**Hand-over after the visit to the club supplier**

They equip FPV flying clubs and want a 2-inch quadcopter with digital video. Their pilots practise freestyle in parks and car parks, in dry weather, and carry the craft in a shared case. They expect to sell 4,000 a year.

What they need:

- Flying mass, battery included: 80 g at most.
- Room in the case: 125 x 125 mm with the propellers free to turn, 60 mm high.
- Full thrust of at least four times the weight.
- Four minutes of mixed flying on a charge.
- A landing on its back, taken as 30 N pressing down on the top, must not end the day.
- Camera tilt set by hand, without tools, at least from 15 to 30 degrees up, and it must stay put in flight.
- Settings changed over USB with nothing removed but the battery.
- It must pair with their 2.4 GHz transmitters.

What it must accept:

- The packs they own: two high-voltage lithium cells, 7.6 V, 530 mAh, 61 x 18 x 12 mm, XT30 plug.
- The O4 air unit: a 30 x 30 mm board with holes on a 25.5 mm square, 3.7 to 13.2 V, about 5 W, and a camera of 13.4 x 12.4 x 16.5 mm.

Cost: the parts we form ourselves, circuit board left out, should come to 15 euros a craft, with tooling spread over the first year.

We build this as a small model-aircraft maker. We keep no carbon laminate in stock, and assembly is by hand at a bench, so every extra screw and soldered joint costs us time.

## Design

**What 80 g leaves to spend**

The pack weighs 28.5 g, and the air unit with its camera and antenna 9 g. That leaves 42.5 g for everything else. Four times the weight of an 80 g craft is 3.14 N, or 0.78 N a rotor. At 74 g, the mass I aim for, the 30 N landing is a deceleration of about 41 g, so bought parts need firm seats as well as light ones.

**Where the rotors and the pack go**

I put the motors at the corners of a square with an 88 mm diagonal. With 51 mm propellers the swept outline is 113 mm, and neighbouring tips pass 11 mm apart. The nearest leg of the canopy then lies 3.5 mm outside a disc in plan. On an 80 mm diagonal the disc would reach under that leg.

The pack could lie on top, behind the camera. It would then run from about 4 to 65 mm behind the middle, and pull the centre of mass back by 28.5 x 34.5 / 74 = 13 mm. It goes under the plate instead. Its own middle is 6 mm behind the rotors' centre, which with its guard still costs 2.5 mm, but it slides in its bands for trimming. The price is that the craft lands on its pack, which therefore needs the guard.

**One plate instead of four arms**

Separate arms would need more screws and more bench time, so one flat plate carries everything. Without carbon in stock, the choice is moulded nylon or aluminium. For equal bending stiffness nylon at 2.5 GPa must be (72 / 2.5)^(1/3) = 3.1 times as thick as aluminium, or 4.6 mm against 1.5 mm. That is about a quarter heavier, and needs a large mould. I choose 1.5 mm 7075-T6, routed, tumbled and black anodised.

Bars join four round motor pads into a closed ring, with windows between the bars and the middle. The bars are 3.3 mm wide at the narrowest. At full thrust, if each of a motor's two bars takes half, a side bar sees 0.43 N x 26 mm / 1.2 mm³ = 9 MPa. Crashes decide the plate's life: I estimate that a corner bends from about 40 N at a motor. It bends where carbon would snap, but weighs about 4 g more.

**Rotors: torque, current and a limit in software**

Each propeller sits directly on a bought 1002 outrunner. At 44,000 rpm I estimate 0.85 N of thrust for 4.3 mN m. The motor's constant is 0.68 mN m/A, so 6.7 A covers this with a little for losses. The voltage needed is 3.1 V of back EMF plus 6.7 A x 0.25 ohm, or 4.8 V. Hover takes 0.18 N a rotor, near 20,000 rpm and 0.9 mN m, against 1.5 mN m rated.

These 14,000 rpm/V motors could draw more than that from two cells. The flight controller therefore caps the output at 4.8 V, following the measured pack voltage. We set this cap over USB at the bench, before the propellers go on.

The propeller's 1.49 mm bore is pushed onto a 1.5 mm shaft, so changing one needs no tool. A clip and washer below the lower bearing carry the lift. They sit in a 3.5 mm hole in the plate. Three M1.4 screws from below hold each motor, with 2 mm of thread in its foot.

**Two boards on four posts**

A separate speed-controller board would fit the height, but adds another harness and more soldering. One eight-layer flight board therefore carries the controller, receiver and four speed controllers; its components and USB socket aren't in the model yet. It is turned 45 degrees, so that each edge faces a motor and the leads stay short. The video board sits above it, with 3.5 mm between the two for the 2.95 mm harness socket.

Silicone grommets isolate both boards. Headed aluminium posts pass through them and stand in seats 0.7 mm deep in the plate. The posts stop the clamping, so each pair of grommets is squeezed from 8.2 to 7.9 mm however tight the screw is. The posts are turned from 7075-T6.

**A canopy held by the stack's own screws**

Three of the four stack screws run on into the canopy and form their own thread in it, which saves a second set. The fourth post is tapped and holds the stack before the canopy goes on.

The canopy is PA6 with a 1.2 mm wall, 1 mm at the front. At 4,000 a year a mould pays, and one moulding can include the camera tabs, tilt stops, lens guards and antenna socket. The cost aim decides the socket's shape: core and cavity form its sloping bore between them, so it needs no slide of its own. The side windows do need one slide each. Open sides and roof vents let air reach the 5 W video board.

Landing on the fins, about 7 mm behind the middle, puts 30 x 24.8 / 18 = 41 N on the two side posts and lifts at the front one. With 95 N of screw preload, a side eyelet bears (95 + 21) / 8.6 mm² = 13 MPa.

**Tilt without a tool**

A clamp screw would hold the camera, but needs a driver. A moulded TPU cradle with two pegs does the same by friction. Its hubs are 14.9 mm apart over their faces, and the canopy's tabs leave 14.4 mm, so the tabs spring against them. The lens meets the canopy at 10 and 35 degrees. At five times gravity a 3.1 g camera with its mass 3 mm off the pivot needs under 0.5 mN m. I estimate a few mN m of friction.

**Holding and connecting the pack**

Two rubber bands hook over eared tongues in the plate and press the pack on two die-cut foam pads, 4 mm thick, with about 10 N. The opening between the tongues will let the flight board's USB socket face down. The bands leave 8.6 mm between them for the plug.

On a bare pack, a stone in a car park could pierce a cell and start a fire. A guard routed from 1.5 mm FR4 sheet, 61 x 17 mm, therefore lies under the pack inside the bands, and slides out with it. It bears on the pack's end caps, 0.25 mm clear of the cells. Aluminium of the same mass would be 1 mm thick, and a dent in it would stay pressed against a cell. The guard weighs 2.9 g; I keep it under 3 g to spare the flying time.

Full throttle takes about 20 A. The XT30 carries 15 A continuously and 30 A peak, and mean current is about 7.4 A. The plugs hang beside the pack, outside the bands. Motor leads run along the side bars under cloth tape.

**Order of work at the bench**

Motors, pads and bands go on the plate first. The two boards are pinned together by their posts, set in the seats and held by the rear screw. The motor leads are soldered and taped. The empty cradle is squeezed between the canopy's tabs, the camera snaps in from behind, and the antenna is glued in. The canopy then drops on and takes three screws from below. Propellers, guard and pack come last: the guard slides into the bands, and the pack follows over it. For service, the pack comes off before the stack screws.

**Against the brief**

- Mass: to be weighed; an estimated 74 g with the pack's guard leaves 6 g to the limit, before the flight board's components.
- Case: met, 113 x 113 mm of 125 x 125, and 51.7 mm of 60 from the bands under the guard to the antenna's tip.
- Thrust: to be tested; 3.4 N / 0.73 N gives 4.7 times the weight with the guard.
- Four minutes: missed on paper, and to be tested; the guard raises the mean current from about 7 A to 7 A x (74 / 71)^1.5 = 7.4 A, and 0.53 Ah x 60 / 7.4 A is 4.3 minutes to empty, but 3.4 with the usual fifth left in the cells. A lighter craft or a better propeller must bring the mean below 6.4 A.
- Landing on its back: to be tested, above all the canopy's legs; their bending, at 1.7 x 1.8 mm, must be worked out first.
- Tilt range: met, 10 to 35 degrees for 15 to 30. Holding in flight: to be tested.
- USB: to be tested once the socket is drawn, through the 4.4 mm between the tongues and clear of the pack; the bands leave 8.6 mm for the plug's body.
- Transmitter link: to be tested for pairing and range. We must ask for the protocol, and lead the aerial's end away from the pack and plate.
- Pack and air unit: met in size (61 x 18 x 12 and 30 x 30 mm), hole pattern (25.5 mm) and voltage (8.7 V full, 13.2 V allowed).
- 15 euros: not costed; parts and moulds must be priced before release. The flat plate and the antenna socket without a slide serve it; the guard adds a routed part.

The weak spots are my own trades. The antenna stands 1.4 mm above the fins and touches first when the craft is upside down, so the fins must grow past it; the case has 8 mm to spare. Belly landings go into the pack through its guard, and a stone that broke the guard could still pierce a cell and start a fire. Before release the guard must be proved in drop tests. With the canopy off, one screw holds the boards. There is no fuse; the pilot relies on the voltage warning and the plug. Neither stops a short: the main lead still needs a fuse that carries 20 A.

design.py (build123d, millimetres) builds the pieces and their assembly, and ends with product, the parts list, where each made piece names the folder of its shop programs. Its other words: bodies: what moves as one, the first standing still; joins: how the copies of a body hold; joints: a tree, each at 0 in the pose drawn; holds_by: the pair that keeps a setting, or hand, or load; flexible: thin and springy; stops: copies that meet at the end of a range; cables: drawn only; order: each copy with the way it comes from, and how far; show: about six seconds of the product at work; in_place: wound, tied or threaded where it sits; yearly: how many are made in a year; spec: the ratings, loads, sizes and flows of such a product; drives: what moves each axis; tools: tool points with their payload; balances: it walks, flies, swims or balances. Part 1 of 2:

FILE: design.py
"""Two-inch FPV quadcopter. The nose points to -x, the craft's left side to -y."""

import functools
import math

from build123d import *


# Frame plate
WHEELBASE = 88
MOTOR_XY = WHEELBASE / 2 / math.sqrt(2)
PLATE_TOP, PLATE_T, PLATE_EDGE = 20, 1.5, 0.4
PLATE_UNDER = PLATE_TOP - PLATE_T
PAD_R = 7.15
SIDE_WAIST, SIDE_R = 20.6, 15
END_WAIST, END_R = 24, 33
WINDOW_CORNERS = [(27.2, 27.4, 1.6), (8.4, 17.5, 1.5)]  # x, y, radius
WINDOW_INNER = {-1: (18.7, 7.9, 2.2), 1: (17.3, 8.7, 2.2)}  # the third corner, in front and behind
TONGUE_W, TONGUE_TIP, TONGUE_ROOT, OPENING_W, BAND_SLOT = 13, 2.2, 9.6, 19.2, 1.8  # the bands hook over two tongues
EAR_W, EAR_L, EAR_R = 15.8, 1.9, 0.5  # ears keep a band on its tongue
CUTTER_R = 0.8
RELIEF_D, FOOT_HOLE_D, STACK_HOLE_D = 3.5, 1.5, 1.7
SEAT_D, SEAT_DEPTH, SEAT_LEAD = 2.5, 0.7, 0.2  # seats that locate the four posts

# Motor 1002, bought wound and balanced; heights from the top of the plate
FOOT_PCD, FOOT_THREAD, FOOT_PITCH = 6.6, 1.4, 0.3  # motor foot: 3 x M1.4 on a 6.6 circle
FOOT_ANGLES = (60, 180, 300)
FOOT_T, LOBE_R, VALLEY_R, VALLEY_AT = 2, 1.4, 3.5, 3
COLLAR_D, STATOR_Z, TUBE_D, TUBE_TOP, TUBE_BORE = 5.6, 3.2, 4.8, 5.7, 3.3
BEARING_D, BEARING_W, OUTER_RING_BORE, INNER_RING_D = 4, 1.2, 3.2, 2.3  # ball bearing 681X
STATOR_D, STATOR_H, TEETH, TOOTH_W, ROOT_R, SHOE_R, SLOT_GAP = 10, 2.2, 9, 0.9, 2.95, 4.55, 0.8  # ten interlocked sheets of 0.2 under 0.1 of epoxy
COIL_T, COIL_FROM, COIL_TO = 0.45, 3.05, 4.4
TAIL_R, TAIL_Z = 3.9, 1.9
MAGNETS, MAGNET_BORE, MAGNET_H, MAGNET_ARC, MAGNET_Z, FINGER_L = 12, 10.3, 2.4, 26, 3.3, 0.8  # fingers on the bell top space the magnets
BELL_D, YOKE_Z, YOKE_TOP, YOKE_BORE, YOKE_RIM_D, YOKE_SHOULDER = 13.3, 3.2, 7, 12.3, 12.6, 1.4
TOP_Z, TOP_T, TOP_RING_BORE, TOP_HUB_D, PROP_SEAT = 6.3, 0.8, 10.8, 3.6, 8
SPOKE_W, SPOKE_LAG, SPOKE_GROOVE_W, SPOKE_GROOVE_DEPTH = 2.1, 12, 0.5, 0.2
SHAFT_D, SHAFT_END, SHAFT_TOP = 1.5, -1.5, 11.8  # a plain ground pin
CLIP_GROOVE_D, CLIP_D, CLIP_T, WASHER_T = 1.2, 2.9, 0.3, 0.3  # DIN 6799 size 1.2
END_FLOAT = 0.1
CLIP_Z = -END_FLOAT - WASHER_T - CLIP_T
PRESS, LEAD_IN = 0.02, 0.1
FOOT_SCREW_L, FOOT_HEAD_D, HEAD_H = 3.5, 2.5, 0.8
LEAD_EXIT = 25  # degrees between a motor's leads and the craft's long axis

# Propeller 2 x 1.4 x 3, bought; heights from its seat
PROP_R, BLADES, HUB_D, HUB_H, HUB_ROUND, PROP_BORE, PROP_BORE_DEPTH = 25.5, 3, 5.2, 5.7, 2.1, 1.49, 4.2
BLADE_CAMBER, TRAILING_EDGE, ROOT_BLEND = 0.04, 0.12, 0.5
BLADE = [  # radius; leading edge: offset, height; trailing edge: offset, height; thickness
    (1.5, 1.5, 2.8, -0.9, 0.7, 1.5),
    (4.5, 3.1, 3.3, -1.8, 0.4, 0.95),
    (7.5, 3.9, 3.5, -2.8, 0.3, 0.7),
    (10.5, 4.0, 3.25, -2.8, 0.4, 0.6),
    (13.5, 3.9, 2.9, -2.55, 0.45, 0.5),
    (16.5, 3.7, 2.5, -2.3, 0.5, 0.45),
    (19.5, 3.5, 2.15, -2.0, 0.6, 0.4),
    (22.5, 3.2, 1.85, -1.75, 0.7, 0.35),
    (25.5, 2.8, 1.65, -1.5, 0.8, 0.3)]
BLADE_TIP = [(PROP_R - 0.1, -1.8, 0), (24.9, 2.6, 2.2), (21, 3.8, 0)]

# name, signs of x and y, sense of rotation from above, angle of the first blade
ROTORS = [("front left", -1, -1, -1, -9), ("front right", -1, 1, 1, 6), ("rear right", 1, 1, -1, 182), ("rear left", 1, -1, 1, 195)]

# Board stack; the boards' own axes are turned 45 degrees
STACK_PITCH, STACK_TURN = 25.5, 45  # whoop pattern 25.5 x 25.5
STACK_R = STACK_PITCH / math.sqrt(2)
POSTS = [(-STACK_R, 0), (0, -STACK_R), (0, STACK_R), (STACK_R, 0)]
POST_D, NECK_D, NECK_SLOT = 4.4, 3, 1
STACK_THREAD, STACK_THREAD_PITCH, STACK_SCREW_L, REAR_SCREW_L, STACK_HEAD_D = 1.6, 0.35, 13, 11, 2.8  # micro screws come in steps of 1; heads under the plate
STACK_TUBE_D, NUT_FLATS = 2.4, 4  # the screws clamp through headed tubes inside the dampers; the rear one is tapped and has two flats
SPIGOT_D, SPIGOT_L, SPIGOT_LEAD, CUP_D = 3.2, 1.3, 0.3, 3.3  # the canopy's spigots stand in cups in the tubes' heads
PILOT_D, FORMING_PITCH = 1.3, 0.6  # the canopy's screws form their own thread, 2 diameters long
FC_Z, FC_T, FC_SIDE, FC_EAR_R = 22.3, 1, 27.8, 2.3
VTX_Z, VTX_T, VTX_SIDE = 26.8, 0.8, 30
VTX_COAX, VTX_CAMERA_PLUG = (-7, -13.2), (7, 2.5)
SH_AT, SH_WAYS, SH_PITCH, SH_W, SH_L, SH_H = -2, 6, 1, 8, 4.25, 2.95  # JST SH socket under the video board's front right edge
SH_PLUG_W, SH_PLUG_H, SH_PLUG_OUT, SH_NOSE_W, SH_NOSE_H, SH_NOSE_L, SH_KEY = 7, 2.8, 2, 6.2, 1.7, 3, 0.4  # its keyed plug
DAMPER_JOINT, NUT_Z, EYELET_Z = 24.9, 27.9, 29.7
PAD_ROW = FC_SIDE / 2 - 1
PHASE_PADS, PHASE_HOLE = (5.8, 7.3, 8.8), 0.9
BATTERY_PAD, BATTERY_HOLE = (12.1, -6.5), 1.8  # plus; minus is its mirror image in the craft's middle plane
CAP_PAD, CAP_HOLE = (12.7, -8.9), 0.7
HARNESS_PADS = [(9.6, -2 + k) for k in range(SH_WAYS)]
HARNESS_D, HARNESS_PITCH, HARNESS_LANE, HARNESS_Z = 0.6, 0.65, 4.2, 25.1  # the wires lie loose between the boards, and loop back to the plug
AERIAL_PAD = (1.5, -PAD_ROW)

# Canopy
WALL, DRAFT = 1.2, math.tan(math.radians(2))
CROWN, RIDGE_W, RIDGE_H = 0.4, 1.1, 0.3
CANOPY = [  # x; roof edge: y, z; crease over the skirt: y, z
    (-21, 11.0, 46.8, 16.4, 41.2),
    (-15.5, 9.3, 47.6, 15.2, 41.5),
    (-10, 7.6, 48.2, 14.0, 41.5),
    (-4.5, 6.0, 48.4, 12.9, 41.2),
    (1, 4.6, 48.15, 11.8, 40.8),
    (6.5, 3.4, 47.35, 10.6, 39.9),
    (12, 2.4, 46.0, 9.4, 37.5),
    (17.5, 1.8, 43.85, 8.2, 33.6),
    (23, 1.6, 40.85, 7.0, 29.5)]
CANOPY_FLOOR, CANOPY_CEILING = 28, 52
NOSE_R, NOSE_SPREAD, NOSE_LEAN = 2.35, 0.91, 0.16
EYELET_R, EYELET_TOP = 3.1, 31.5
EYELETS = [(x, y, EYELET_TOP) for x, y in POSTS[:3]]
LOWER_EDGE = [(-21, EYELET_Z, 0), (-12, EYELET_Z, 4), (-0.6, 34.6, 6), (2.2, 38.2, 1.6), (8.7, 36.2, 0.8), (9, 34.2, 0), (15.9, 32.9, 0.3), (17.2, 36.8, 6), (22.5, 41, 0)]  # x, z, radius
FRONT_EDGE = [(-8.5, CANOPY_CEILING, 0), (-12.3, 36.5, 8), (-16.6, EYELET_TOP, 2.5), (-21, EYELET_TOP, 0)]
FRONT_WALL = 1
NOSE_BACK = -15.4
LENS_OPENING = [(-13.1, 5, 0), (-11, 6.4, 0), (-8.8, 6.4, 1), (-7.7, 0, 20)]  # x, y, radius
GUARD_FOOT, GUARD_HEAD, GUARD_T = (-17.6, 2.2), (-9, 7.7), 1.25
GUARD_EDGE = [(-9, 46.2, 0), (-12, 45.3, 2.2), (-14.8, 38.4, 0), (-17.6, 31, 0)]
PIVOT_X, PIVOT_Z, PIVOT_HOLE = -4.5, 37.9, 2.2
TAB_IN, TAB_OUT, TAB_W, TAB_DRAFT = 7.1, 8.2, 5, 0.15
SIDE_WINDOW = [(-9.1, 45, 0), (-11.3, 37.2, 3), (-9, 34.7, 3), (-4.2, 34.3, 4.5), (0.1, 37.3, 4.5), (0.1, 44.7, 2.2), (-9.1, 48.4, 0)]
SLOT_TOPS = (45.6, 43.6)
STOP_W, STOP_AHEAD = 3, (1.7, 0.8)  # the tilt stop lies so far ahead of the barrel's shoulder
VENTS = [  # cut from above: x, y, radius
    [(3.7, 4.8, 0), (1.5, 10.5, 0.5), (5.6, 9.5, 0.5), (7.7, 4.8, 0)],
    [(10.2, 3.7, 0.6), (8.0, 8.8, 0.6), (11.4, 8.1, 0.6), (13.4, 3.3, 0.7)],
    [(15.1, 3.1, 0.6), (13.2, 7.4, 0.5), (16.2, 6.9, 0.4), (17.8, 3.0, 0.8)]]
FIN_Y, FIN_T = 4.6, 1.2
FIN = [(2.9, 46.2, 0), (2.9, 43, 0), (8.45, 43, 0), (8.15, 49.6, 0.4), (6.7, 50.3, 0.4)]
LEG_T, LEG_ROUND = 1.7, 0.45
SILL = [(-10.3, 8.7, 0), (-5.5, 10.9, 4), (-1, 11.4, 0), (-6, 12.7, 0)]  # a rib inside the skirt, where the front leg bears under the side window
LEGS = [  # root on the skirt: x, y; height of its top and its underside there; how far from the eyelet each comes down
    ((-6.2, 13.4), 34.6, 32.2, 1.6, 2.4),
    ((11.1, 9.8), 37.4, 34, 2.6, 6.6)]

# Video antenna
ANTENNA_STEP, ANTENNA_RISE = (20.8, 0, 47), 30
ANTENNA_WAY = Vector(1, 0, 0).rotate(Axis.Y, -ANTENNA_RISE)
SLEEVE_D, SLEEVE_L, TUBE_END_D, TUBE_END_L, WHIP_D, WHIP_L = 4.5, 12, 3.1, 5.5, 0.7, 3.2
SOCKET_D, SOCKET_BORE, SOCKET_FROM = 6.3, 4.6, -6.5  # the sleeve is set in with elastic adhesive
SOCKET_SPLIT, SHUT_OFF = -5.6, math.tan(math.radians(5))  # the bore has only a ceiling ahead of here and only a floor behind, so that it moulds without a slide

# Camera and cradle; x along the line of sight, backward from the pivot
TILT, TILT_RANGE = 17, (10, 35)
CAMERA_W, CAMERA_H, CAMERA_R, CAMERA_FRONT, CAMERA_BACK, CAMERA_TAIL = 12.4, 13.4, 3, -2.3, 3.2, 7.7  # O4 camera, 13.4 x 12.4 x 16.5
BARREL_D, BARREL_END, LENS_D, LENS_END = 10, -5, 8.4, -8.8
CRADLE_WALL, CRADLE_LIP, CRADLE_BACK, CRADLE_GRIP, CRADLE_BEAD = 0.8, 0.7, 4, 0.15, 0.4
PEG_D, PEG_SQUARE, PEG_END = 2.1, 1.8, 9.5  # the pegs turn freely in the tabs' holes
PEG_HUB_D, HUB_PRESS = 4.8, 0.25  # the tabs spring against two wide hubs, which keep the tilt by friction

# Battery
BATTERY_FRONT, BATTERY_L, BATTERY_CAP = -24.5, 61, 15
CELL_W, CELL_T, CELL_R, SLEEVE_T = 17.6, 6, 0.9, 0.25
BAND_X, BAND_W, BAND_T = 6.5, 4.4, 0.7  # 16 across when free: the two press the pack on its pads with 10 N
BATTERY_Z = 2.45  # underside of the cells; the bands under the guard touch the ground
BELLY_W, BELLY_T, BELLY_R, BELLY_EDGE = 17, 1.5, 3, 0.4  # guard under the pack, inside the bands; its lower edge is rounded to spare them
BELLY_Z = BATTERY_Z - SLEEVE_T - BELLY_T
FOAM_X, FOAM_L, FOAM_W, FOAM_T = 7.5, 6, 12, 4  # firm EVA, self-adhesive on top; a USB plug passes between the two
PLUG_W, PLUG_T, PLUG_L, PLUG_PITCH, PLUG_PIN, PLUG_NOSE, PLUG_CUP = 10.2, 5.2, 9.5, 5, 2, 6, 2.5  # XT30
PLUG_X, PLUG_Y, PLUG_Z = 7, 14.5, 7.75  # the pair hangs on its leads beside the pack, outside the bands
SHRINK_L, SHRINK_T = 5.5, 0.3  # heat-shrink over each solder cup
BALANCE_PITCH, BALANCE_W, BALANCE_T, BALANCE_L = 2.5, 9.8, 4.1, 7.5  # three-way XH plug
BALANCE_AT = (-17, CELL_W / 2 + SLEEVE_T, 7.75)  # it lies along the pack's side, behind the main leads

# Leads
WIRE_D, WIRE_PITCH, MAIN_D = 0.9, 1, 1.8
WRAP_FROM, WRAP_L, WRAP_T = 2.4, 9, 0.15
CAP_D, CAP_L, CAP_AT, CAP_TURN, CAP_Z = 4.2, 7.8, (22.7, -1.9), -22, 23.9


def tangent(a, b):
    """The ends of the straight run from circle a to circle b (x, y, radius; a hollow has a negative radius)."""
    way = Vector(b[0] - a[0], b[1] - a[1])
    turn = math.atan2(way.Y, way.X) - math.acos((a[2] - b[2]) / way.length)
    return [Vector(x + r * math.cos(turn), y + r * math.sin(turn)) for x, y, r in (a, b)]


def belt(circles):
    """The face inside a line drawn anticlockwise round these circles."""
    runs = [tangent(a, b) for a, b in zip(circles, circles[1:] + circles[:1])]
    edges = []
    for before, (start, end), circle in zip(runs[-1:] + runs, runs, circles):
        if circle[2]:
            edges.append(Edge.make_tangent_arc(before[1], before[1] - before[0], start))
        edges.append(Edge.make_line(start, end))
    return Face(Wire(edges))


def rounded(corners):
    """The face inside a polygon whose corners (x, y, radius) are rounded."""
    points, circles = [Vector(x, y) for x, y, _ in corners], []
    for a, b, c, (_, _, r) in zip(points[-1:] + points, points, points[1:] + points[:1], corners):
        into, out = (b - a).normalized(), (c - b).normalized()
        centre = b + (out - into) * (r / abs(into.cross(out).Z)) if r else b
        circles.append((centre.X, centre.Y, math.copysign(r, into.cross(out).Z)))
    return belt(circles)


def polar(r, angle):
    return r * math.cos(math.radians(angle)), r * math.sin(math.radians(angle))


def turned(profile):
    """A solid of revolution about z from its (radius, z) corners."""
    with BuildPart(mode=Mode.PRIVATE) as body:
        with BuildSketch(Plane.XZ):
            add(rounded([(r, z, 0) for r, z in profile]))
        revolve(axis=Axis.Z)
    return body.part


def ring(bore, d, z0, z1):
    return turned([(bore / 2, z0), (d / 2, z0), (d / 2, z1), (bore / 2, z1)])


def at(place, *point):
    return (place * Pos(*point)).position


def on_board(u, v, z):
    """A point of a board in the craft's axes."""
    return at(Rot(Z=STACK_TURN), u, v, z)


# ---------------------------------------------------------------- frame

PAD_CIRCLE = (MOTOR_XY, MOTOR_XY, PAD_R)
SIDE_CIRCLE = (0, SIDE_WAIST + SIDE_R, -SIDE_R)
QUARTERS = [(1, 1), (-1, 1), (-1, -1), (1, -1)]


def motor_place(sx, sy):
    """A motor's origin on the plate; its leads leave along its own +x."""
    return Pos(sx * MOTOR_XY, sy * MOTOR_XY, PLATE_TOP) * Rot(Z=90 + sx * (90 + sy * LEAD_EXIT))


def foot_holes():
    return [tuple((motor_place(*q) * Pos(*polar(FOOT_PCD / 2, a))).position)[:2] for q in QUARTERS for a in FOOT_ANGLES]


def frame_outline():
    hollows = [SIDE_CIRCLE, (-END_WAIST - END_R, 0, -END_R), (0, -SIDE_WAIST - SIDE_R, -SIDE_R), (END_WAIST + END_R, 0, -END_R)]
    return belt([c for (sx, sy), hollow in zip(QUARTERS, hollows) for c in ((sx * MOTOR_XY, sy * MOTOR_XY, PAD_R), hollow)])


def frame_window(sx, sy):
    return belt([(sx * x, sy * y, r) for x, y, r in (*WINDOW_CORNERS, WINDOW_INNER[sx])][::sx * sy])


def frame_middle():
    """The H-shaped opening that leaves the two tongues, and lets the flight board's USB socket through."""
    side = [(TONGUE_TIP, EAR_W / 2, CUTTER_R), (TONGUE_TIP + EAR_L, EAR_W / 2, EAR_R), (TONGUE_TIP + EAR_L, TONGUE_W / 2, CUTTER_R),
            (TONGUE_ROOT, TONGUE_W / 2, CUTTER_R), (TONGUE_ROOT, TONGUE_W / 2 + BAND_SLOT, CUTTER_R), (TONGUE_TIP + EAR_L + BAND_SLOT / 2, OPENING_W / 2, 2)]
    half = [(x, -y, r) for x, y, r in side[::-1]] + side
    return rounded([(s * x, s * y, r) for s in (1, -1) for x, y, r in half])


def make_frame_plate():
    with BuildPart() as plate:
        with BuildSketch(Plane.XY.offset(PLATE_UNDER)):
            add(frame_outline())
            add([frame_window(*q) for q in QUARTERS] + [frame_middle()], mode=Mode.SUBTRACT)
        extrude(amount=PLATE_T)
        chamfer(plate.edges().group_by(Axis.Z)[-1], PLATE_EDGE)
        with Locations(Plane.XY.offset(PLATE_TOP)):
            with GridLocations(2 * MOTOR_XY, 2 * MOTOR_XY, 2, 2):
                Hole(RELIEF_D / 2, PLATE_T)
            with Locations(*foot_holes()):
                Hole(FOOT_HOLE_D / 2, PLATE_T)
            with Locations(*POSTS):
                CounterBoreHole(STACK_HOLE_D / 2, SEAT_D / 2, SEAT_DEPTH, PLATE_T)
                CounterSinkHole(STACK_HOLE_D / 2, SEAT_D / 2 + SEAT_LEAD, PLATE_T, 90)
    return plate.part


# ---------------------------------------------------------------- motor

def base_outline():
    return belt([c for a in FOOT_ANGLES for c in ((*polar(FOOT_PCD / 2, a), LOBE_R), (*polar(VALLEY_AT + VALLEY_R, a + 60), -VALLEY_R))])


def make_motor_base():
    with BuildPart() as base:
        with BuildSketch():
            add(base_outline())
        extrude(amount=FOOT_T)
        add(turned([(0, FOOT_T), (COLLAR_D / 2, FOOT_T), (COLLAR_D / 2, STATOR_Z), (TUBE_D / 2, STATOR_Z), (TUBE_D / 2, TUBE_TOP), (0, TUBE_TOP)]))
        seat, bore = BEARING_D / 2, TUBE_BORE / 2
        add(turned([(0, 0), (seat, 0), (seat, BEARING_W), (bore, BEARING_W), (bore, TUBE_TOP - BEARING_W), (seat, TUBE_TOP - BEARING_W), (seat, TUBE_TOP), (0, TUBE_TOP)]), mode=Mode.SUBTRACT)
        with PolarLocations(FOOT_PCD / 2, len(FOOT_ANGLES), FOOT_ANGLES[0]):
            Hole(FOOT_THREAD / 2, FOOT_T + 0.5)
    return base.part


def make_stator_core():
    """The coated stack as one body."""
    with BuildPart() as core:
        with BuildSketch(Plane.XY.offset(STATOR_Z)) as sheet:
            Circle(STATOR_D / 2)
            Circle(SHOE_R, mode=Mode.SUBTRACT)
            with PolarLocations(SHOE_R, TEETH, 180 / TEETH):
                Rectangle(2, SLOT_GAP, mode=Mode.SUBTRACT)
            with PolarLocations(SHOE_R / 2, TEETH):
                Rectangle(SHOE_R, TOOTH_W)
            Circle(ROOT_R)
            fillet([v for v in sheet.vertices() if math.hypot(v.X, v.Y) < SHOE_R + 0.01 and v.Y], 0.15)
            Circle(TUBE_D / 2, mode=Mode.SUBTRACT)
        extrude(amount=STATOR_H)
    return core.part


def make_winding():
    """Nine coils, the ring of cross-overs under them, and the three tails."""
    under = STATOR_Z - COIL_T
    with BuildPart() as coil:
        with BuildSketch(Plane.YZ.offset(COIL_FROM)):
            with Locations((0, STATOR_Z + STATOR_H / 2)):
                RectangleRounded(TOOTH_W + 2 * COIL_T, STATOR_H + 2 * COIL_T, 0.6)
                Rectangle(TOOTH_W, STATOR_H, mode=Mode.SUBTRACT)
        extrude(amount=COIL_TO - COIL_FROM)
    with BuildPart() as winding:
        with PolarLocations(0, TEETH):
            add(coil.part)
        add(ring(2 * COIL_FROM + 0.6, 2 * COIL_TO + 0.2, under - 0.25, under + 0.1))
        with Locations(*[(TAIL_R, k * WIRE_PITCH, TAIL_Z) for k in (-1, 0, 1)]):
            Cylinder(0.3, under - TAIL_Z - 0.1, align=(Align.CENTER, Align.CENTER, Align.MIN))
    return winding.part


def make_bearing_outer_ring():
    return ring(OUTER_RING_BORE, BEARING_D, 0, BEARING_W)


def make_bearing_inner_ring():
    """With its cage of balls."""
    with BuildPart() as inner:
        add(ring(SHAFT_D, INNER_RING_D, 0, BEARING_W))
        add(ring(INNER_RING_D, OUTER_RING_BORE - 0.04, 0.3, BEARING_W - 0.3))
    return inner.part


def make_motor_shaft():
    r, groove = SHAFT_D / 2, CLIP_GROOVE_D / 2
    return turned([(0, SHAFT_END), (r - LEAD_IN, SHAFT_END), (r, SHAFT_END + LEAD_IN), (r, CLIP_Z), (groove, CLIP_Z), (groove, CLIP_Z + CLIP_T), (r, CLIP_Z + CLIP_T),
                   (r, SHAFT_TOP - 3 * LEAD_IN), (r - 2 * LEAD_IN, SHAFT_TOP), (0, SHAFT_TOP)])


def make_yoke():
    outer, bore = BELL_D / 2, YOKE_BORE / 2
    with BuildPart() as yoke:
        with BuildSketch(Plane.XZ):
            with BuildLine():
                Polyline((YOKE_RIM_D / 2, YOKE_TOP), (bore, YOKE_TOP), (bore, YOKE_Z), (outer - 0.15, YOKE_Z), (outer, YOKE_Z + 0.15), (outer, YOKE_TOP - YOKE_SHOULDER))
                TangentArc((outer, YOKE_TOP - YOKE_SHOULDER), (YOKE_RIM_D / 2, YOKE_TOP), tangent=(0, 1))
            make_face()
        revolve(axis=Axis.Z)
    return yoke.part


def make_bell_top():
    """Three grooved spokes; the magnets stop against its skirt, between twelve fingers."""
    rim, inside, hub, bore = YOKE_BORE / 2, TOP_RING_BORE / 2, TOP_HUB_D / 2, SHAFT_D / 2
    top, skirt, magnet = TOP_Z + TOP_T, MAGNET_Z + MAGNET_H - FINGER_L, make_magnet()
    with BuildPart() as bell:
        add(turned([(bore, TUBE_TOP), (INNER_RING_D / 2, TUBE_TOP), (hub, TOP_Z), (inside, TOP_Z), (inside, skirt), (rim, skirt), (rim, top - LEAD_IN), (rim - LEAD_IN, top),
                    (hub + 0.4, top), (hub, top + 0.4), (hub, PROP_SEAT), (bore, PROP_SEAT)]))
        with BuildSketch(Plane.XY.offset(TOP_Z)) as windows:
            Circle(inside - LEAD_IN)
            Circle(hub + 0.5, mode=Mode.SUBTRACT)
            with PolarLocations(inside, BLADES):
                Rectangle(2 * inside, SPOKE_W, mode=Mode.SUBTRACT)
            fillet(windows.vertices(), 0.5)
        extrude(amount=TOP_T, mode=Mode.SUBTRACT)
        with BuildSketch(Plane.XY.offset(top)):
            with PolarLocations(hub + 0.7, BLADES):
                Rectangle(rim, SPOKE_GROOVE_W, align=(Align.MIN, Align.CENTER))
        extrude(amount=-SPOKE_GROOVE_DEPTH, mode=Mode.SUBTRACT)
        with PolarLocations(0, MAGNETS):
            add(magnet, mode=Mode.SUBTRACT)
    return bell.part


def make_magnet():
    with BuildPart() as magnet:
        with BuildSketch(Plane.XZ):
            with Locations((MAGNET_BORE / 2, MAGNET_Z)):
                Rectangle((YOKE_BORE - MAGNET_BORE) / 2, MAGNET_H, align=Align.MIN)
        revolve(axis=Axis.Z, revolution_arc=MAGNET_ARC)
    return magnet.part


def make_thrust_washer():
    return ring(SHAFT_D + 0.05, INNER_RING_D + 0.2, CLIP_Z + CLIP_T, -END_FLOAT)


def make_shaft_clip():
    with BuildPart() as clip:
        add(ring(CLIP_GROOVE_D, CLIP_D, CLIP_Z, CLIP_Z + CLIP_T))
        with BuildSketch(Plane.XY.offset(CLIP_Z)):
            Polygon((0, -0.5), (0.5, -0.5), (1.6, -0.9), (1.6, 0.9), (0.5, 0.5), (0, 0.5), align=None)
        extrude(amount=CLIP_T, mode=Mode.SUBTRACT)
    return clip.part


def micro_screw(d, length, head_d):
    """A low pan head, with a cross recess of size 0."""
    r, head = d / 2, head_d / 2
    with BuildPart() as screw:
        add(turned([(0, -length), (r - LEAD_IN, -length), (r, LEAD_IN - length), (r, 0), (head, 0), (head, HEAD_H - 0.3), (head - 0.3, HEAD_H), (0, HEAD_H)]))
        with BuildSketch(Plane.XY.offset(HEAD_H)):
            Rectangle(1.5, 0.35)
            Rectangle(0.35, 1.5)
        extrude(amount=-0.55, mode=Mode.SUBTRACT)
    return screw.part


def make_motor_screw():
    return micro_screw(FOOT_THREAD, FOOT_SCREW_L, FOOT_HEAD_D)


# ---------------------------------------------------------------- propellers

def blade_section(row, sense):
    """A cambered four-digit aerofoil with a fine trailing edge."""
    r, y0, z0, y1, z1, thickness = row
    nose, chord = Vector(r, sense * y0, z0), Vector(0, sense * (y1 - y0), z1 - z0)
    up = chord.cross(Vector(sense, 0, 0))

    def skin(s, side):
        half = thickness * (1.4845 * math.sqrt(s) - 0.63 * s - 1.758 * s ** 2 + 1.4215 * s ** 3 - 0.518 * s ** 4) + s * TRAILING_EDGE / 2
        return nose + chord * s + up * 4 * BLADE_CAMBER * s * (1 - s) + up.normalized() * side * half

    points = [skin((k / 6) ** 2, math.copysign(1, k)) for k in range(-6, 7)]
    return Wire([Edge.make_spline(points, parameters=list(range(len(points)))), Edge.make_line(points[-1], points[0])])


def propeller(sense):
    with BuildPart() as blade:
        add(Solid.make_loft([blade_section(row, sense) for row in BLADE]))
        with BuildSketch():
            add(rounded([(x, sense * y, r) for x, y, r in [*BLADE_TIP, (21, 6, 0), (27, 6, 0), (27, BLADE_TIP[0][1], 0)]]))
        extrude(amount=HUB_H, mode=Mode.SUBTRACT)
    with BuildPart() as prop:
        with BuildSketch(Plane.XZ):
            add(rounded([(PROP_BORE / 2 + 0.3, 0, 0), (HUB_D / 2, 0, 0), (HUB_D / 2 - HUB_H * DRAFT / 2, HUB_H, HUB_ROUND), (0, HUB_H, 0), (0, PROP_BORE_DEPTH, 0),
                         (PROP_BORE / 2, PROP_BORE_DEPTH, 0), (PROP_BORE / 2, 0.3, 0)]))
        revolve(axis=Axis.Z)
        with PolarLocations(0, BLADES):
            add(blade.part)
        fillet([edge for edge in prop.edges().filter_by(GeomType.BSPLINE) if abs(math.hypot(*tuple(edge @ 0.5)[:2]) - HUB_D / 2) < 0.2], ROOT_BLEND)
    return prop.part


def make_propeller_cw():
    return propeller(-1)


def make_propeller_ccw():
    return propeller(1)


# ---------------------------------------------------------------- canopy

def canopy_section(k, inset):
    """Section k of the canopy's outside, or of the surface that lies inset under it."""
    x, w, roof, y, crease = CANOPY[k]
    before, after = CANOPY[max(k - 1, 0)], CANOPY[min(k + 1, len(CANOPY) - 1)]
    deep = inset * math.hypot(1, (after[2] - before[2]) / (after[0] - before[0]))
    steep = math.atan2(roof - crease, y - w)
    w, roof = w - deep * math.tan(steep / 2), roof - deep
    y, crease = y - inset, crease - deep / math.cos(steep) + inset * math.tan(steep)
    ridge = [] if inset else [(RIDGE_W / 2 - 0.15, roof + CROWN + RIDGE_H), (RIDGE_W / 2, roof + CROWN)]
    half = (ridge or [(w / 4, roof + CROWN - min(inset, 0) * 2)]) + [(w, roof), (y, crease), (y + (crease - CANOPY_FLOOR + 2) * DRAFT, CANOPY_FLOOR - 2)]
    return Wire.make_polygon([(x, b, c) for b, c in half] + [(x, -b, c) for b, c in half[::-1]])


@functools.cache
def canopy_body(inset=0):
    """The faceted hull, with the leaning wedge of its nose."""
    back, shift = 50, (CANOPY_FLOOR - EYELET_Z) * NOSE_LEAN + inset * math.hypot(1, 1 / NOSE_SPREAD)
    wide = back * NOSE_SPREAD + NOSE_R * math.hypot(1, NOSE_SPREAD)
    wedge = Pos(shift - STACK_R, 0, CANOPY_FLOOR) * belt([(0, 0, NOSE_R), (back, -wide, 0), (back, wide, 0)])
    with BuildPart(mode=Mode.PRIVATE) as body:
        add(Solid.make_loft([canopy_section(k, inset) for k in range(len(CANOPY))]))
        add(Solid.extrude(wedge, Vector(NOSE_LEAN, 0, 1) * (CANOPY_CEILING - CANOPY_FLOOR)), mode=Mode.INTERSECT)
    return body.part


def across(face, y0=-25, y1=25):
    """A side view (x, z) drawn out from y0 to y1."""
    return Solid.extrude(Plane.XZ.offset(-y0) * face, (0, y1 - y0, 0))


def inner_front(inset):
    """The front edge, set back into the canopy, from the top down to the nose."""
    (x0, z0, _), (x1, z1, r) = FRONT_EDGE[:2]
    nose = NOSE_BACK - (FRONT_WALL - inset)
    return [(x0 + inset, z0, 0), (x1 + inset, z1 - inset / 3, r), (nose, EYELET_TOP - inset / 2, 0), (nose - 0.1, CANOPY_FLOOR - 1, 0)]


def behind_front(inset):
    return across(rounded([*inner_front(inset), (25, CANOPY_FLOOR - 1, 0), (25, CANOPY_CEILING, 0)]))


def leg_plane(root):
    """The outer face of a leg on the right, from where it touches the eyelet toward its root; and its length."""
    side = math.copysign(1, root[0])
    foot = tangent((*root, 0), (0, STACK_R, side * EYELET_R))[1]
    way = Vector(*root) - foot
    return Plane(foot, way, way.cross(Vector(0, 0, 1))), way.length, side


def leg_underside(root, top, under, top_run, under_run):
    """Its corners in the leg's plane, from the eyelet into the skirt."""
    length = leg_plane(root)[1]
    end = length + WALL
    return [(0, EYELET_Z, 0), (under_run, EYELET_Z, 2), (end, EYELET_Z + (under - EYELET_Z) * (end - under_run) / (length - under_run), 0)]


def leg(root, top, under, top_run, under_run):
    """A leg on the right."""
    plane, length, side = leg_plane(root)
    lower = leg_underside(root, top, under, top_run, under_run)
    end = lower[-1][0]
    upper = [(end, top, 0), (length - 0.6, top, 0), (top_run, EYELET_TOP, 2), (0, EYELET_TOP, 0)]
    solid = Solid.extrude(plane * rounded(lower + upper), plane.z_dir * side * LEG_T)
    back = (plane * rounded(upper + [(0, CANOPY_FLOOR, 0), (end, CANOPY_FLOOR, 0)])).outer_wire()
    return solid.fillet(LEG_ROUND, [e for e in solid.edges() if all(back.distance_to(e @ t) < 0.01 for t in (0, 0.5, 1)) and abs((e % 0.5).Z) < 0.9])


def guard():
    """The lens guard on the right."""
    foot, head = Vector(*GUARD_FOOT), Vector(*GUARD_HEAD)
    plane = Plane(foot, (head - foot).cross(Vector(0, 0, -1)), head - foot)
    thin = (CANOPY_CEILING - CANOPY_FLOOR) * DRAFT / 3
    taper = [(-GUARD_T / 2, CANOPY_FLOOR, 0), (GUARD_T / 2, CANOPY_FLOOR, 0), (GUARD_T / 2 - thin, CANOPY_CEILING, 0), (thin - GUARD_T / 2, CANOPY_CEILING, 0)]
    with BuildPart(mode=Mode.PRIVATE) as blade:
        add(Solid.extrude(plane.offset(-1) * rounded(taper), plane.z_dir * ((head - foot).length + 2)))
        add(across(rounded([*GUARD_EDGE, (GUARD_EDGE[0][0], GUARD_EDGE[-1][1], 0)])), mode=Mode.INTERSECT)
        add(behind_front(FRONT_WALL), mode=Mode.SUBTRACT)
    return blade.part


def skirt_outline():
    return rounded([*LOWER_EDGE, (LOWER_EDGE[-1][0], CANOPY_CEILING, 0), *FRONT_EDGE])


def sill():
    """The rib on the right; the side window trims its top."""
    return Solid.extrude(Pos(Z=EYELET_Z) * rounded(SILL), (0, 0, SIDE_WINDOW[1][1] - EYELET_Z)) & across(skirt_outline())


def tab_outline():
    """The tab with the strip that it hangs from."""
    (front, rear), x0, x1, tip = SLOT_TOPS, PIVOT_X - TAB_W / 2, PIVOT_X + TAB_W / 2, PIVOT_Z - TAB_W / 2
    return rounded([(-9.6, front - 1.4, 0), (-8.9, front, 0.5), (x0, front - 0.5, 0.6), (x0, tip, 2.2), (x1, tip, 2.2), (x1, rear, 0.5), (-0.2, rear - 0.3, 1), (0.5, rear - 2.4, 0), (0.5, 50, 0), (-9.6, 50, 0)])


def side_cut(reach=25):
    """What the slide on the right forms: the recess, the slot round the tab, and the pivot hole."""
    with BuildPart(mode=Mode.PRIVATE) as cut:
        add(across(rounded(SIDE_WINDOW), TAB_IN - 0.1, reach))
        add(across(tab_outline(), 0, TAB_OUT), mode=Mode.SUBTRACT)
        add(across(Pos(PIVOT_X, PIVOT_Z) * Face(Wire.make_circle(PIVOT_HOLE / 2)), TAB_IN - 0.1, TAB_OUT))
    return cut.part


def camera_at(tilt):
    return Pos(PIVOT_X, 0, PIVOT_Z) * Rot(Y=tilt)


def tilt_stop():
    """A rib under the brow, which the lens meets at the most tilt."""
    tip, heel = (at(camera_at(TILT_RANGE[1]), BARREL_END - x, 0, LENS_D / 2) for x in STOP_AHEAD)
    return across(rounded([(tip.X, tip.Z, 0), (heel.X, heel.Z, 0), (heel.X + 0.3, 49, 0), (tip.X - 0.1, 49, 0)]), -STOP_W / 2, STOP_W / 2)


def lens_rest():
    """The hollow in the sill, in which the lens lies at the least tilt."""
    return camera_at(TILT_RANGE[0]) * Solid.make_cylinder(LENS_D / 2, 3, Plane.YZ.offset(LENS_END - 1))


def antenna_place():
    return Pos(ANTENNA_STEP) * Rot(Y=90 - ANTENNA_RISE)


def antenna_bore():
    return antenna_place() * Solid.make_cylinder(SOCKET_BORE / 2, 20, Plane.XY.offset(SOCKET_FROM - 2))


def ahead_of_split():
    split = at(antenna_place(), 0, 0, SOCKET_SPLIT)
    low, high = [(split.X + (split.Z - z) * SHUT_OFF, z, 0) for z in (CANOPY_FLOOR, CANOPY_CEILING)]
    return across(rounded([(0, CANOPY_FLOOR, 0), low, high, (0, CANOPY_CEILING, 0)]))


def socket_relief():
    """Opens the bore downward under its ceiling."""
    return antenna_place() * Solid.make_box(SOCKET_D, SOCKET_BORE, 2 - SOCKET_FROM, Plane((0, -SOCKET_BORE / 2, SOCKET_FROM - 2))) & ahead_of_split()


def make_canopy():
    with BuildPart() as inside:  # the tabs, the tilt stop and the antenna's socket, which hang from the roof
        with BuildSketch(Plane.YZ.offset(-12)):
            Polygon((TAB_IN + TAB_DRAFT, PIVOT_Z - TAB_W), (TAB_OUT, PIVOT_Z - TAB_W), (TAB_OUT, 49), (TAB_IN, 49), align=None)
        extrude(amount=14)
        add(across(tab_outline()), mode=Mode.INTERSECT)
        mirror(about=Plane.XZ)
        add(tilt_stop())
        add(antenna_place() * Solid.make_cylinder(SOCKET_D / 2, 8, Plane.XY.offset(SOCKET_FROM)) - ahead_of_split())
    with BuildPart() as room:
        add(canopy_body(WALL))
        add(behind_front(FRONT_WALL), mode=Mode.INTERSECT)
        add(inside.part, mode=Mode.SUBTRACT)
    with BuildPart() as outside:  # legs, eyelet and fin
        add([leg(*row) for row in LEGS])
        with BuildSketch(Plane.YZ.shift_origin((0, STACK_R, 0))):
            add(rounded([(0, EYELET_Z, 0), (EYELET_R, EYELET_Z, 0), (EYELET_R, EYELET_TOP, LEG_ROUND), (0, EYELET_TOP, 0)]))
        revolve(axis=Axis((0, STACK_R, 0), (0, 0, 1)))
        with BuildSketch(Plane.YZ):
            with Locations((FIN_Y, FIN[1][1] - 1)):
                Trapezoid(FIN_T, 9, 89, align=(Align.CENTER, Align.MIN))
        add(extrude(amount=10, mode=Mode.PRIVATE) & across(rounded(FIN)))
        mirror(about=Plane.XZ)
    with BuildPart() as canopy:
        add(canopy_body())
        add(across(skirt_outline()), mode=Mode.INTERSECT)
        with BuildSketch(Plane.XY.offset(CANOPY_CEILING)):
            add([rounded(vent) for vent in VENTS])
            mirror(about=Plane.XZ)
        extrude(amount=CANOPY_FLOOR - CANOPY_CEILING, mode=Mode.SUBTRACT)
        add(outside.part)
        add(room.part, mode=Mode.SUBTRACT)
        with BuildSketch(Plane.XY.offset(EYELET_Z)):
            add(rounded(LENS_OPENING + [(x, -y, r) for x, y, r in LENS_OPENING[-2::-1]]))
        extrude(amount=CANOPY_CEILING - EYELET_Z, mode=Mode.SUBTRACT)
        add(lens_rest(), mode=Mode.SUBTRACT)
        add([guard(), guard().mirror(Plane.XZ), sill(), sill().mirror(Plane.XZ)])
        add([side_cut(), side_cut().mirror(Plane.XZ)], mode=Mode.SUBTRACT)
        with Locations(*[(x, y, EYELET_Z - SPIGOT_L) for x, y, _ in EYELETS]):
            add(turned([(0, 0), (SPIGOT_D / 2 - SPIGOT_LEAD, 0), (SPIGOT_D / 2, SPIGOT_LEAD), (SPIGOT_D / 2, SPIGOT_L), (0, SPIGOT_L)]))
            add(turned([(0, 0), (STACK_THREAD / 2, 0), (PILOT_D / 2, SPIGOT_LEAD), (PILOT_D / 2, EYELET_TOP - EYELET_Z + SPIGOT_L), (0, EYELET_TOP - EYELET_Z + SPIGOT_L)]), mode=Mode.SUBTRACT)
        add(antenna_bore(), mode=Mode.SUBTRACT)
        add(socket_relief(), mode=Mode.SUBTRACT)
    return canopy.part


# ---------------------------------------------------------------- camera and video

def camera_section(more):
    return rounded([(sy * (CAMERA_W / 2 + more), sz * (CAMERA_H / 2 + more), CAMERA_R + more) for sy, sz in QUARTERS])


def make_camera():
    with BuildPart() as camera:
        with BuildSketch(Plane.YZ.offset(CAMERA_FRONT)):
            add(camera_section(0))
        extrude(amount=CAMERA_BACK - CAMERA_FRONT)
        with BuildSketch(Plane.YZ.offset(CAMERA_BACK)):
            with Locations((0, -0.5)):
                RectangleRounded(7, 5, 1)
        extrude(amount=CAMERA_TAIL - CAMERA_BACK)
        with BuildSketch():
            Polygon((CAMERA_FRONT, 0), (CAMERA_FRONT, BARREL_D / 2), (BARREL_END + 0.5, BARREL_D / 2), (BARREL_END, LENS_D / 2),
                    (LENS_END + 0.4, LENS_D / 2), (LENS_END, LENS_D / 2 - 0.4), (LENS_END, 3.1), (LENS_END + 0.7, 3.1), (LENS_END + 0.7, 0), align=None)
        revolve(axis=Axis.X)
    return camera.part


def make_camera_lens():
    with BuildPart() as lens:
        with BuildSketch():
            with BuildLine():
                Polyline((LENS_END, 0), (LENS_END + 0.7, 0), (LENS_END + 0.7, 3.1), (LENS_END + 0.5, 3.1))
                TangentArc((LENS_END, 0), (LENS_END + 0.5, 3.1), tangent=(0, 1))
            make_face()
        revolve(axis=Axis.X)
    return lens.part


def make_camera_cradle():
    """A soft collar: the camera snaps in from behind, between a lip and a bead."""
    front, tab = CAMERA_FRONT - CRADLE_LIP, TAB_IN + 2 / 3 * TAB_DRAFT
    with BuildPart() as cradle:
        with BuildSketch(Plane.YZ.offset(front)):
            add(camera_section(CRADLE_WALL))
        extrude(amount=CRADLE_BACK - front)
        with Locations(Plane.XZ):
            Cylinder(PEG_HUB_D / 2, 2 * (tab + HUB_PRESS))
            Cylinder(PEG_D / 2, 2 * TAB_OUT + 0.2)
        with Locations(*[(0, s * (PEG_END + TAB_OUT + 0.05) / 2) for s in (1, -1)]):
            Box(PEG_SQUARE, PEG_END - TAB_OUT - 0.05, PEG_SQUARE)
        with BuildSketch(Plane.YZ.offset(CAMERA_FRONT)):
            add(camera_section(-CRADLE_GRIP))
        extrude(amount=CAMERA_BACK - CAMERA_FRONT, mode=Mode.SUBTRACT)
        for x, inset in ((CAMERA_BACK, CRADLE_BEAD), (CRADLE_BACK, 0)):
            with BuildSketch(Plane.YZ.offset(x)):
                add(camera_section(-inset))
        loft(mode=Mode.SUBTRACT)
        with BuildSketch(Plane.YZ.offset(front)):
            add(camera_section(-CRADLE_LIP))
        extrude(amount=CRADLE_LIP, mode=Mode.SUBTRACT)
    return cradle.part


def make_video_antenna():
    a, b, c = SLEEVE_D / 2, TUBE_END_D / 2, WHIP_D / 2
    return turned([(0, -SLEEVE_L), (a - 0.7, -SLEEVE_L), (a, 0.7 - SLEEVE_L), (a, -0.2), (a - 0.2, 0.2), (b, 0.8), (b, TUBE_END_L), (b - 0.4, TUBE_END_L), (b - 0.4, TUBE_END_L - 1),
                   (c, TUBE_END_L - 1), (c, TUBE_END_L + WHIP_L), (0, TUBE_END_L + WHIP_L)])


def corner_holes():
    """The boards' four holes, slotted to the corners so that the dampers go in from the side."""
    with BuildSketch(mode=Mode.PRIVATE) as holes:
        with PolarLocations(STACK_R, 4, 45):
            Circle(NECK_D / 2)
            Rectangle(NECK_D, NECK_SLOT, align=(Align.MIN, Align.CENTER))
    return holes.sketch


def blocks(rows, z, way=1):
    """Parts on a board: (u, v, length, width, height)."""
    return [Solid.make_box(a, b, h, Plane((u - a / 2, v - b / 2, z + min(way * h, 0)))) for u, v, a, b, h in rows]


def harness_mouth():
    return Plane((SH_AT, VTX_SIDE / 2, -SH_H / 2), (1, 0, 0), (0, 1, 0))


def harness_nose(more=0):
    """Its two ribs let the plug in one way up only."""
    with BuildSketch(mode=Mode.PRIVATE) as nose:
        Rectangle(SH_NOSE_W + more, SH_NOSE_H + more)
        with Locations((0, (SH_NOSE_H - SH_KEY) / 2)):
            Rectangle(SH_NOSE_W + 2 * SH_KEY, SH_KEY)
    return nose.sketch


def make_video_board():
    with BuildPart() as board:
        with BuildSketch():
            RectangleRounded(VTX_SIDE, VTX_SIDE, (VTX_SIDE - STACK_PITCH) / 2)
            add(corner_holes(), mode=Mode.SUBTRACT)
        extrude(amount=VTX_T)
        add(blocks([(-0.4 + 1.1 * i, -12.2 + 1.2 * j, 0.45, 0.75, 0.35) for i in range(9) for j in range(7)], VTX_T))
        add(blocks([(4.2, -1.8, 1.3, 2, 1), (0.2, -2, 0.7, 1.2, 0.5), (1.6, -2.6, 0.7, 1.2, 0.5), (6.6, -2.4, 0.7, 1.2, 0.5), (-13.6, 1.5, 1.2, 0.6, 0.5), (-9.2, -13, 0.6, 1, 0.5),
                    (-13.6, 7.4, 1.6, 3.2, 0.9), (*VTX_CAMERA_PLUG, 2.6, 4, 1), (*VTX_COAX, 2, 2, 1.2)], VTX_T))
        add(blocks([(SH_AT, (VTX_SIDE - SH_L) / 2, SH_W, SH_L, SH_H)], 0, -1))
        with BuildSketch(harness_mouth()):
            add(harness_nose())
        extrude(amount=-SH_NOSE_L - 0.1, mode=Mode.SUBTRACT)
    return board.part


def make_video_shield():
    """The can over the radio, with its heat spreader."""
    with BuildPart() as can:
        with BuildSketch(Plane.XY.offset(VTX_T)):
            add(rounded([(-14.4, 0.4, 0.3), (-14.4, -10.2, 0.3), (-1.6, -10.2, 0.3), (-1.6, 0.4, 0.3)]))
        extrude(amount=0.9)
    return can.part


def make_video_fence():
    """The open shield frame along the rear left edge."""
    with BuildPart() as fence:
        with BuildSketch(Plane.XY.offset(VTX_T)):
            Polygon((-4.6, -13.9), (8.6, -13.9), (8.6, -12.9), (-3.8, -12.9), (-3.8, -10.6), (-4.6, -10.6), align=None)
        extrude(amount=1.2)
    return fence.part


def make_video_crystal():
    with BuildPart() as crystal:
        add(blocks([(-13.2, 3.4, 2, 1.6, 0.6)], VTX_T))
    return crystal.part


def make_video_socket():
    """USB-C, on the rear right edge."""
    with BuildPart() as socket:
        with BuildSketch(Plane.YZ.offset(VTX_SIDE / 2)):
            with Locations((-5.4, VTX_T + 1.6)):
                SlotOverall(8.9, 3.2)
        extrude(amount=-5.6)
        with BuildSketch(Plane.YZ.offset(VTX_SIDE / 2)):
            with Locations((-5.4, VTX_T + 1.6)):
                SlotOverall(8.34, 2.56)
                Rectangle(6.7, 0.7, mode=Mode.SUBTRACT)
        extrude(amount=-5, mode=Mode.SUBTRACT)
    return socket.part


def make_video_lower_shield():
    """The can over the processor."""
    with BuildPart() as can:
        add(blocks([(-0.8, -6, 18, 9, 1.2), (4.7, 3, 7, 9, 1.2)], 0, -1))
    return can.part


def make_harness_plug():
    with BuildPart() as plug:
        with BuildSketch(harness_mouth()):
            add(harness_nose(2 * PRESS))
        extrude(amount=-SH_NOSE_L)
        chamfer(plug.edges().filter_by(Axis.X).group_by(Axis.Y)[0].sort_by(Axis.Z)[-1], 0.3)
        with BuildSketch(harness_mouth()):
            Rectangle(SH_PLUG_W, SH_PLUG_H)
        extrude(amount=SH_PLUG_OUT)
    return plug.part


# ---------------------------------------------------------------- flight board and stack

def flight_board_outline():
    ear, hollow = STACK_PITCH / 2, (STACK_PITCH / 2 - 2.6, FC_SIDE / 2 + 1)
    corner = [(hollow[1], hollow[0], -1), (ear, ear, FC_EAR_R), (*hollow, -1)]
    with BuildSketch(mode=Mode.PRIVATE) as outline:
        add(belt([(*tuple(Vector(u, v).rotate(Axis.Z, a))[:2], r) for a in (0, 90, 180, 270) for u, v, r in corner]))
        add(corner_holes(), mode=Mode.SUBTRACT)
    return outline.sketch


def phase_pads(sx, sy):
    """A motor's three pads, on the edge that faces it, toward the side corner."""
    return [(sy * PAD_ROW, sy * p) if sx == sy else (sy * p, sy * PAD_ROW) for p in PHASE_PADS]


def both_poles(u, v):
    return [(u, v), (-v, -u)]


def make_flight_board():
    with BuildPart() as board:
        with BuildSketch():
            add(flight_board_outline())
            for places, d in (([p for q in QUARTERS for p in phase_pads(*q)], PHASE_HOLE), (both_poles(*BATTERY_PAD), BATTERY_HOLE), (both_poles(*CAP_PAD), CAP_HOLE)):
                with Locations(*places):
                    Circle(d / 2, mode=Mode.SUBTRACT)
        extrude(amount=FC_T)
    return board.part

def damper(z0, z1, board_z, board_t):
    bore, neck, r = STACK_TUBE_D / 2, NECK_D / 2, POST_D / 2
    a, b, h = board_z - z0, board_z + board_t - z0, z1 - z0
    return turned([(bore, 0), (r - 0.15, 0), (r, 0.15), (r, a), (neck, a), (neck, b), (r, b), (r, h - 0.1), (r - 0.1, h), (bore, h)])


def make_lower_damper():
    return damper(PLATE_TOP, DAMPER_JOINT, FC_Z, FC_T)


def make_upper_damper():
    return damper(DAMPER_JOINT, NUT_Z, VTX_Z, VTX_T)


def post(bore):
    """A tube with a head, which holds the dampers down; bore: its corners, from the top down."""
    tube, head, under, top = STACK_TUBE_D / 2, POST_D / 2, NUT_Z - PLATE_TOP, EYELET_Z - PLATE_TOP
    return turned([(STACK_HOLE_D / 2, -SEAT_DEPTH), (tube - LEAD_IN, -SEAT_DEPTH), (tube, LEAD_IN - SEAT_DEPTH), (tube, under), (head, under), (head, top), *bore])


def make_stack_tube():
    """The canopy bears on the rim and the floor of its cup, 9 square millimetres."""
    top = EYELET_Z - PLATE_TOP
    return post([(CUP_D / 2 + LEAD_IN, top), (CUP_D / 2, top - LEAD_IN), (CUP_D / 2, top - SPIGOT_L), (STACK_HOLE_D / 2, top - SPIGOT_L)])


def make_stack_nut():
    """The rear post: a sleeve nut, tapped two diameters deep."""
    top, thread = EYELET_Z - PLATE_TOP, STACK_THREAD / 2
    with BuildPart() as nut:
        add(post([(thread, top), (thread, top - 2 * STACK_THREAD), (STACK_HOLE_D / 2, top - 2 * STACK_THREAD)]))
        with BuildSketch(Plane.XY.offset(top)):
            with GridLocations(NUT_FLATS + 1, 0, 2, 1):
                Rectangle(1, POST_D)
        extrude(amount=NUT_Z - EYELET_Z, mode=Mode.SUBTRACT)
    return nut.part


def make_stack_screw():
    return micro_screw(STACK_THREAD, STACK_SCREW_L, STACK_HEAD_D)


def make_rear_screw():
    return micro_screw(STACK_THREAD, REAR_SCREW_L, STACK_HEAD_D)


def make_capacitor():
    """In its sleeve, with a leg on each side of the rear post."""
    can = Pos(*CAP_AT, CAP_Z) * Rot(Z=CAP_TURN)
    with BuildPart() as capacitor:
        with Locations(can * Rot(Y=90)):
            Cylinder(CAP_D / 2, CAP_L, align=(Align.CENTER, Align.CENTER, Align.MIN))
        fillet(capacitor.edges().filter_by(GeomType.CIRCLE), 0.5)
        for side, pad in zip((1, -1), both_poles(*CAP_PAD)):
            start = on_board(*pad, CAP_Z)
            way = [start + Vector(-0.5, 0, 0), Vector(STACK_R + 1.7, side * 2.75, CAP_Z), (can * Pos(-0.6, side * 0.9)).position, (can * Pos(0.5, side * 0.9)).position]
            with BuildLine() as lead:
                FilletPolyline(*way, radius=0.6)
            with BuildSketch(Plane(way[0], z_dir=way[1] - way[0])):
                Circle(0.42)
            sweep(path=lead.line)
            with Locations(start):
                Cylinder(CAP_HOLE / 2 - 0.05, CAP_Z - FC_Z, align=(Align.CENTER, Align.CENTER, Align.MAX))
    return capacitor.part


# ---------------------------------------------------------------- battery

def make_battery_cells():
    with BuildPart() as cells:
        with BuildSketch(Plane.YZ.offset(BATTERY_FRONT + 3.5)):
            with Locations((0, 0), (0, CELL_T)):
                RectangleRounded(CELL_W, CELL_T, CELL_R, align=(Align.CENTER, Align.MIN))
        extrude(amount=BATTERY_L - 4.5)
    return cells.part


def make_battery_sleeve():
    """The caps over the cells' ends and tabs, and the cover strip between them."""
    with BuildPart() as sleeve:
        with Locations((BATTERY_FRONT, 0, -SLEEVE_T)):
            Box(BATTERY_L, CELL_W + 2 * SLEEVE_T, 2 * CELL_T + 2 * SLEEVE_T, align=(Align.MIN, Align.CENTER, Align.MIN))
        fillet(sleeve.edges().filter_by(Axis.X, reverse=True).group_by(Axis.X)[0], 3)
        fillet(sleeve.edges().filter_by(Axis.X), CELL_R + SLEEVE_T)
        with BuildSketch(Plane.YZ.offset(BATTERY_FRONT + 3.5)):
            RectangleRounded(CELL_W, 2 * CELL_T, CELL_R, align=(Align.CENTER, Align.MIN))
        extrude(amount=BATTERY_L - 4.5, mode=Mode.SUBTRACT)
        with Locations((BATTERY_FRONT + BATTERY_CAP, 0, 2 * CELL_T - 0.3)):
            Box(BATTERY_L - BATTERY_CAP - 3, 2 * CELL_W, 3 * CELL_T, align=(Align.MIN, Align.CENTER, Align.MAX), mode=Mode.SUBTRACT)
    return sleeve.part


def make_battery_pad():
    with BuildPart() as pad:
        with BuildSketch():
            RectangleRounded(FOAM_L, FOAM_W, 1)
        extrude(amount=FOAM_T)
    return pad.part


def make_battery_guard():
    """It bears on the pack's end caps, just clear of the cells."""
    with BuildPart() as belly:
        with BuildSketch():
            RectangleRounded(BATTERY_L, BELLY_W, BELLY_R)
        extrude(amount=BELLY_T)
        fillet(belly.edges().group_by(Axis.Z)[0], BELLY_EDGE)
    return belly.part


def make_battery_band():
    """As it lies stretched round a tongue of the plate, the pack and its guard."""
    y, tongue = CELL_W / 2 - CELL_R, TONGUE_W / 2 - 0.3
    right = [(BELLY_W / 2 - BELLY_EDGE, BELLY_Z + BELLY_EDGE, BELLY_EDGE), (y, BATTERY_Z + CELL_R, CELL_R),
             (y + 0.15, BATTERY_Z + 2 * CELL_T - CELL_R, CELL_R), (tongue, PLATE_TOP - 0.3, 0.3)]
    over = right + [(-a, b, r) for a, b, r in right[::-1]]
    with BuildPart() as band:
        with BuildSketch(Plane.YZ):
            add(belt([(a, b, r + BAND_T) for a, b, r in over]))
            add(belt(over), mode=Mode.SUBTRACT)
        extrude(amount=BAND_W / 2, both=True)
    return band.part


def plug_section(less):
    """The keyed outline of an XT30: square at one pole, round at the other."""
    y, z = PLUG_T / 2 - less, PLUG_W / 2 - less
    return rounded([(-y, -z, 1.8 - less), (y, -z, 1.8 - less), (y, z, 1 - less), (-y, z, 1 - less)])


def make_craft_plug():
    with BuildPart() as plug:
        with BuildSketch(Plane.YZ):
            add(plug_section(0))
        extrude(amount=PLUG_L)
        with BuildSketch(Plane.YZ):
            add(plug_section(0.6))
        extrude(amount=PLUG_NOSE, mode=Mode.SUBTRACT)
        with BuildSketch(Plane.YZ.offset(1)):
            with GridLocations(0, PLUG_PITCH, 1, 2):
                Circle(PLUG_PIN / 2)
        extrude(amount=PLUG_L + PLUG_CUP - 1)
    return plug.part


def make_battery_plug():
    with BuildPart() as plug:
        with BuildSketch(Plane.YZ):
            add(plug_section(0))
        extrude(amount=-PLUG_L)
        with BuildSketch(Plane.YZ):
            add(plug_section(0.65))
            with GridLocations(0, PLUG_PITCH, 1, 2):
                Circle(PLUG_PIN / 2, mode=Mode.SUBTRACT)
        extrude(amount=PLUG_NOSE - 0.2)
        with BuildSketch(Plane.YZ.offset(-PLUG_L)):
            with GridLocations(0, PLUG_PITCH, 1, 2):
                Circle(PLUG_PIN / 2)
        extrude(amount=-PLUG_CUP)
    return plug.part


def make_plug_sleeve():
    """Shrunk over a solder cup and the end of its lead."""
    cup, wire = (PLUG_PIN - PRESS) / 2, MAIN_D / 2
    bore = [(cup, 0), (cup, PLUG_CUP), (wire, PLUG_CUP + 0.5), (wire, SHRINK_L)]
    return turned(bore + [(r + SHRINK_T, z) for r, z in bore[::-1]])


def make_balance_plug():
    with BuildPart() as plug:
        Box(BALANCE_L, BALANCE_W - 1.6, BALANCE_T, align=(Align.MIN, Align.CENTER, Align.MIN))
        Box(1, BALANCE_W, BALANCE_T, align=(Align.MIN, Align.CENTER, Align.MIN))
        with BuildSketch(Plane.YZ.offset(BALANCE_L)):
            with Locations((0, BALANCE_T / 2)), GridLocations(BALANCE_PITCH, 0, 3, 1):
                Rectangle(1, 1)
        extrude(amount=-4, mode=Mode.SUBTRACT)
    return plug.part


# ---------------------------------------------------------------- leads

def side_bar():
    """The rear right side bar: where its wrap begins, the way it runs, and its width at both ends of the wrap."""
    (a1, a0), (b1, b0) = tangent(PAD_CIRCLE, SIDE_CIRCLE), tangent(*WINDOW_CORNERS)
    outer, inner = (a1 - a0).normalized(), (b1 - b0).normalized()
    way, b = (outer + inner).normalized(), b0 + inner * WRAP_FROM
    a = a0 + outer * ((b - a0).dot(way) / outer.dot(way))
    return (a + b) / 2, way, ((a - b).length, (a - b).length + WRAP_L * (outer - inner).length / outer.dot(way))


def wrap_place(sx, sy):
    start, way, _ = side_bar()
    return Pos(sx * start.X, sy * start.Y, PLATE_TOP) * Rot(Z=math.degrees(math.atan2(sy * way.Y, sx * way.X)))


def make_lead_wrap():
    def sleeve(more):
        sections = []
        for x, width in zip((0, WRAP_L), side_bar()[2]):
            y, lead = width / 2 - 0.03, (WIRE_D / 2, WIRE_D / 2 + 0.05)
            over = [(-y, 0.03 - PLATE_T, 0.05), (y, 0.03 - PLATE_T, 0.05), (y - 0.2, -0.1, 0.25), (WIRE_PITCH, *lead), (-WIRE_PITCH, *lead), (0.2 - y, -0.1, 0.25)]
            sections.append((Plane.YZ.offset(x) * belt([(a, b, r + more) for a, b, r in over])).outer_wire())
        return Solid.make_loft(sections, ruled=True)
    with BuildPart() as wrap:
        add(sleeve(WRAP_T))
        add(sleeve(0), mode=Mode.SUBTRACT)
    return wrap.part


MOTORS = [motor_place(sx, sy) for _, sx, sy, _, _ in ROTORS]
PROPS = [Pos(sx * MOTOR_XY, sy * MOTOR_XY, PLATE_TOP + PROP_SEAT) * Rot(Z=angle) for _, sx, sy, _, angle in ROTORS]
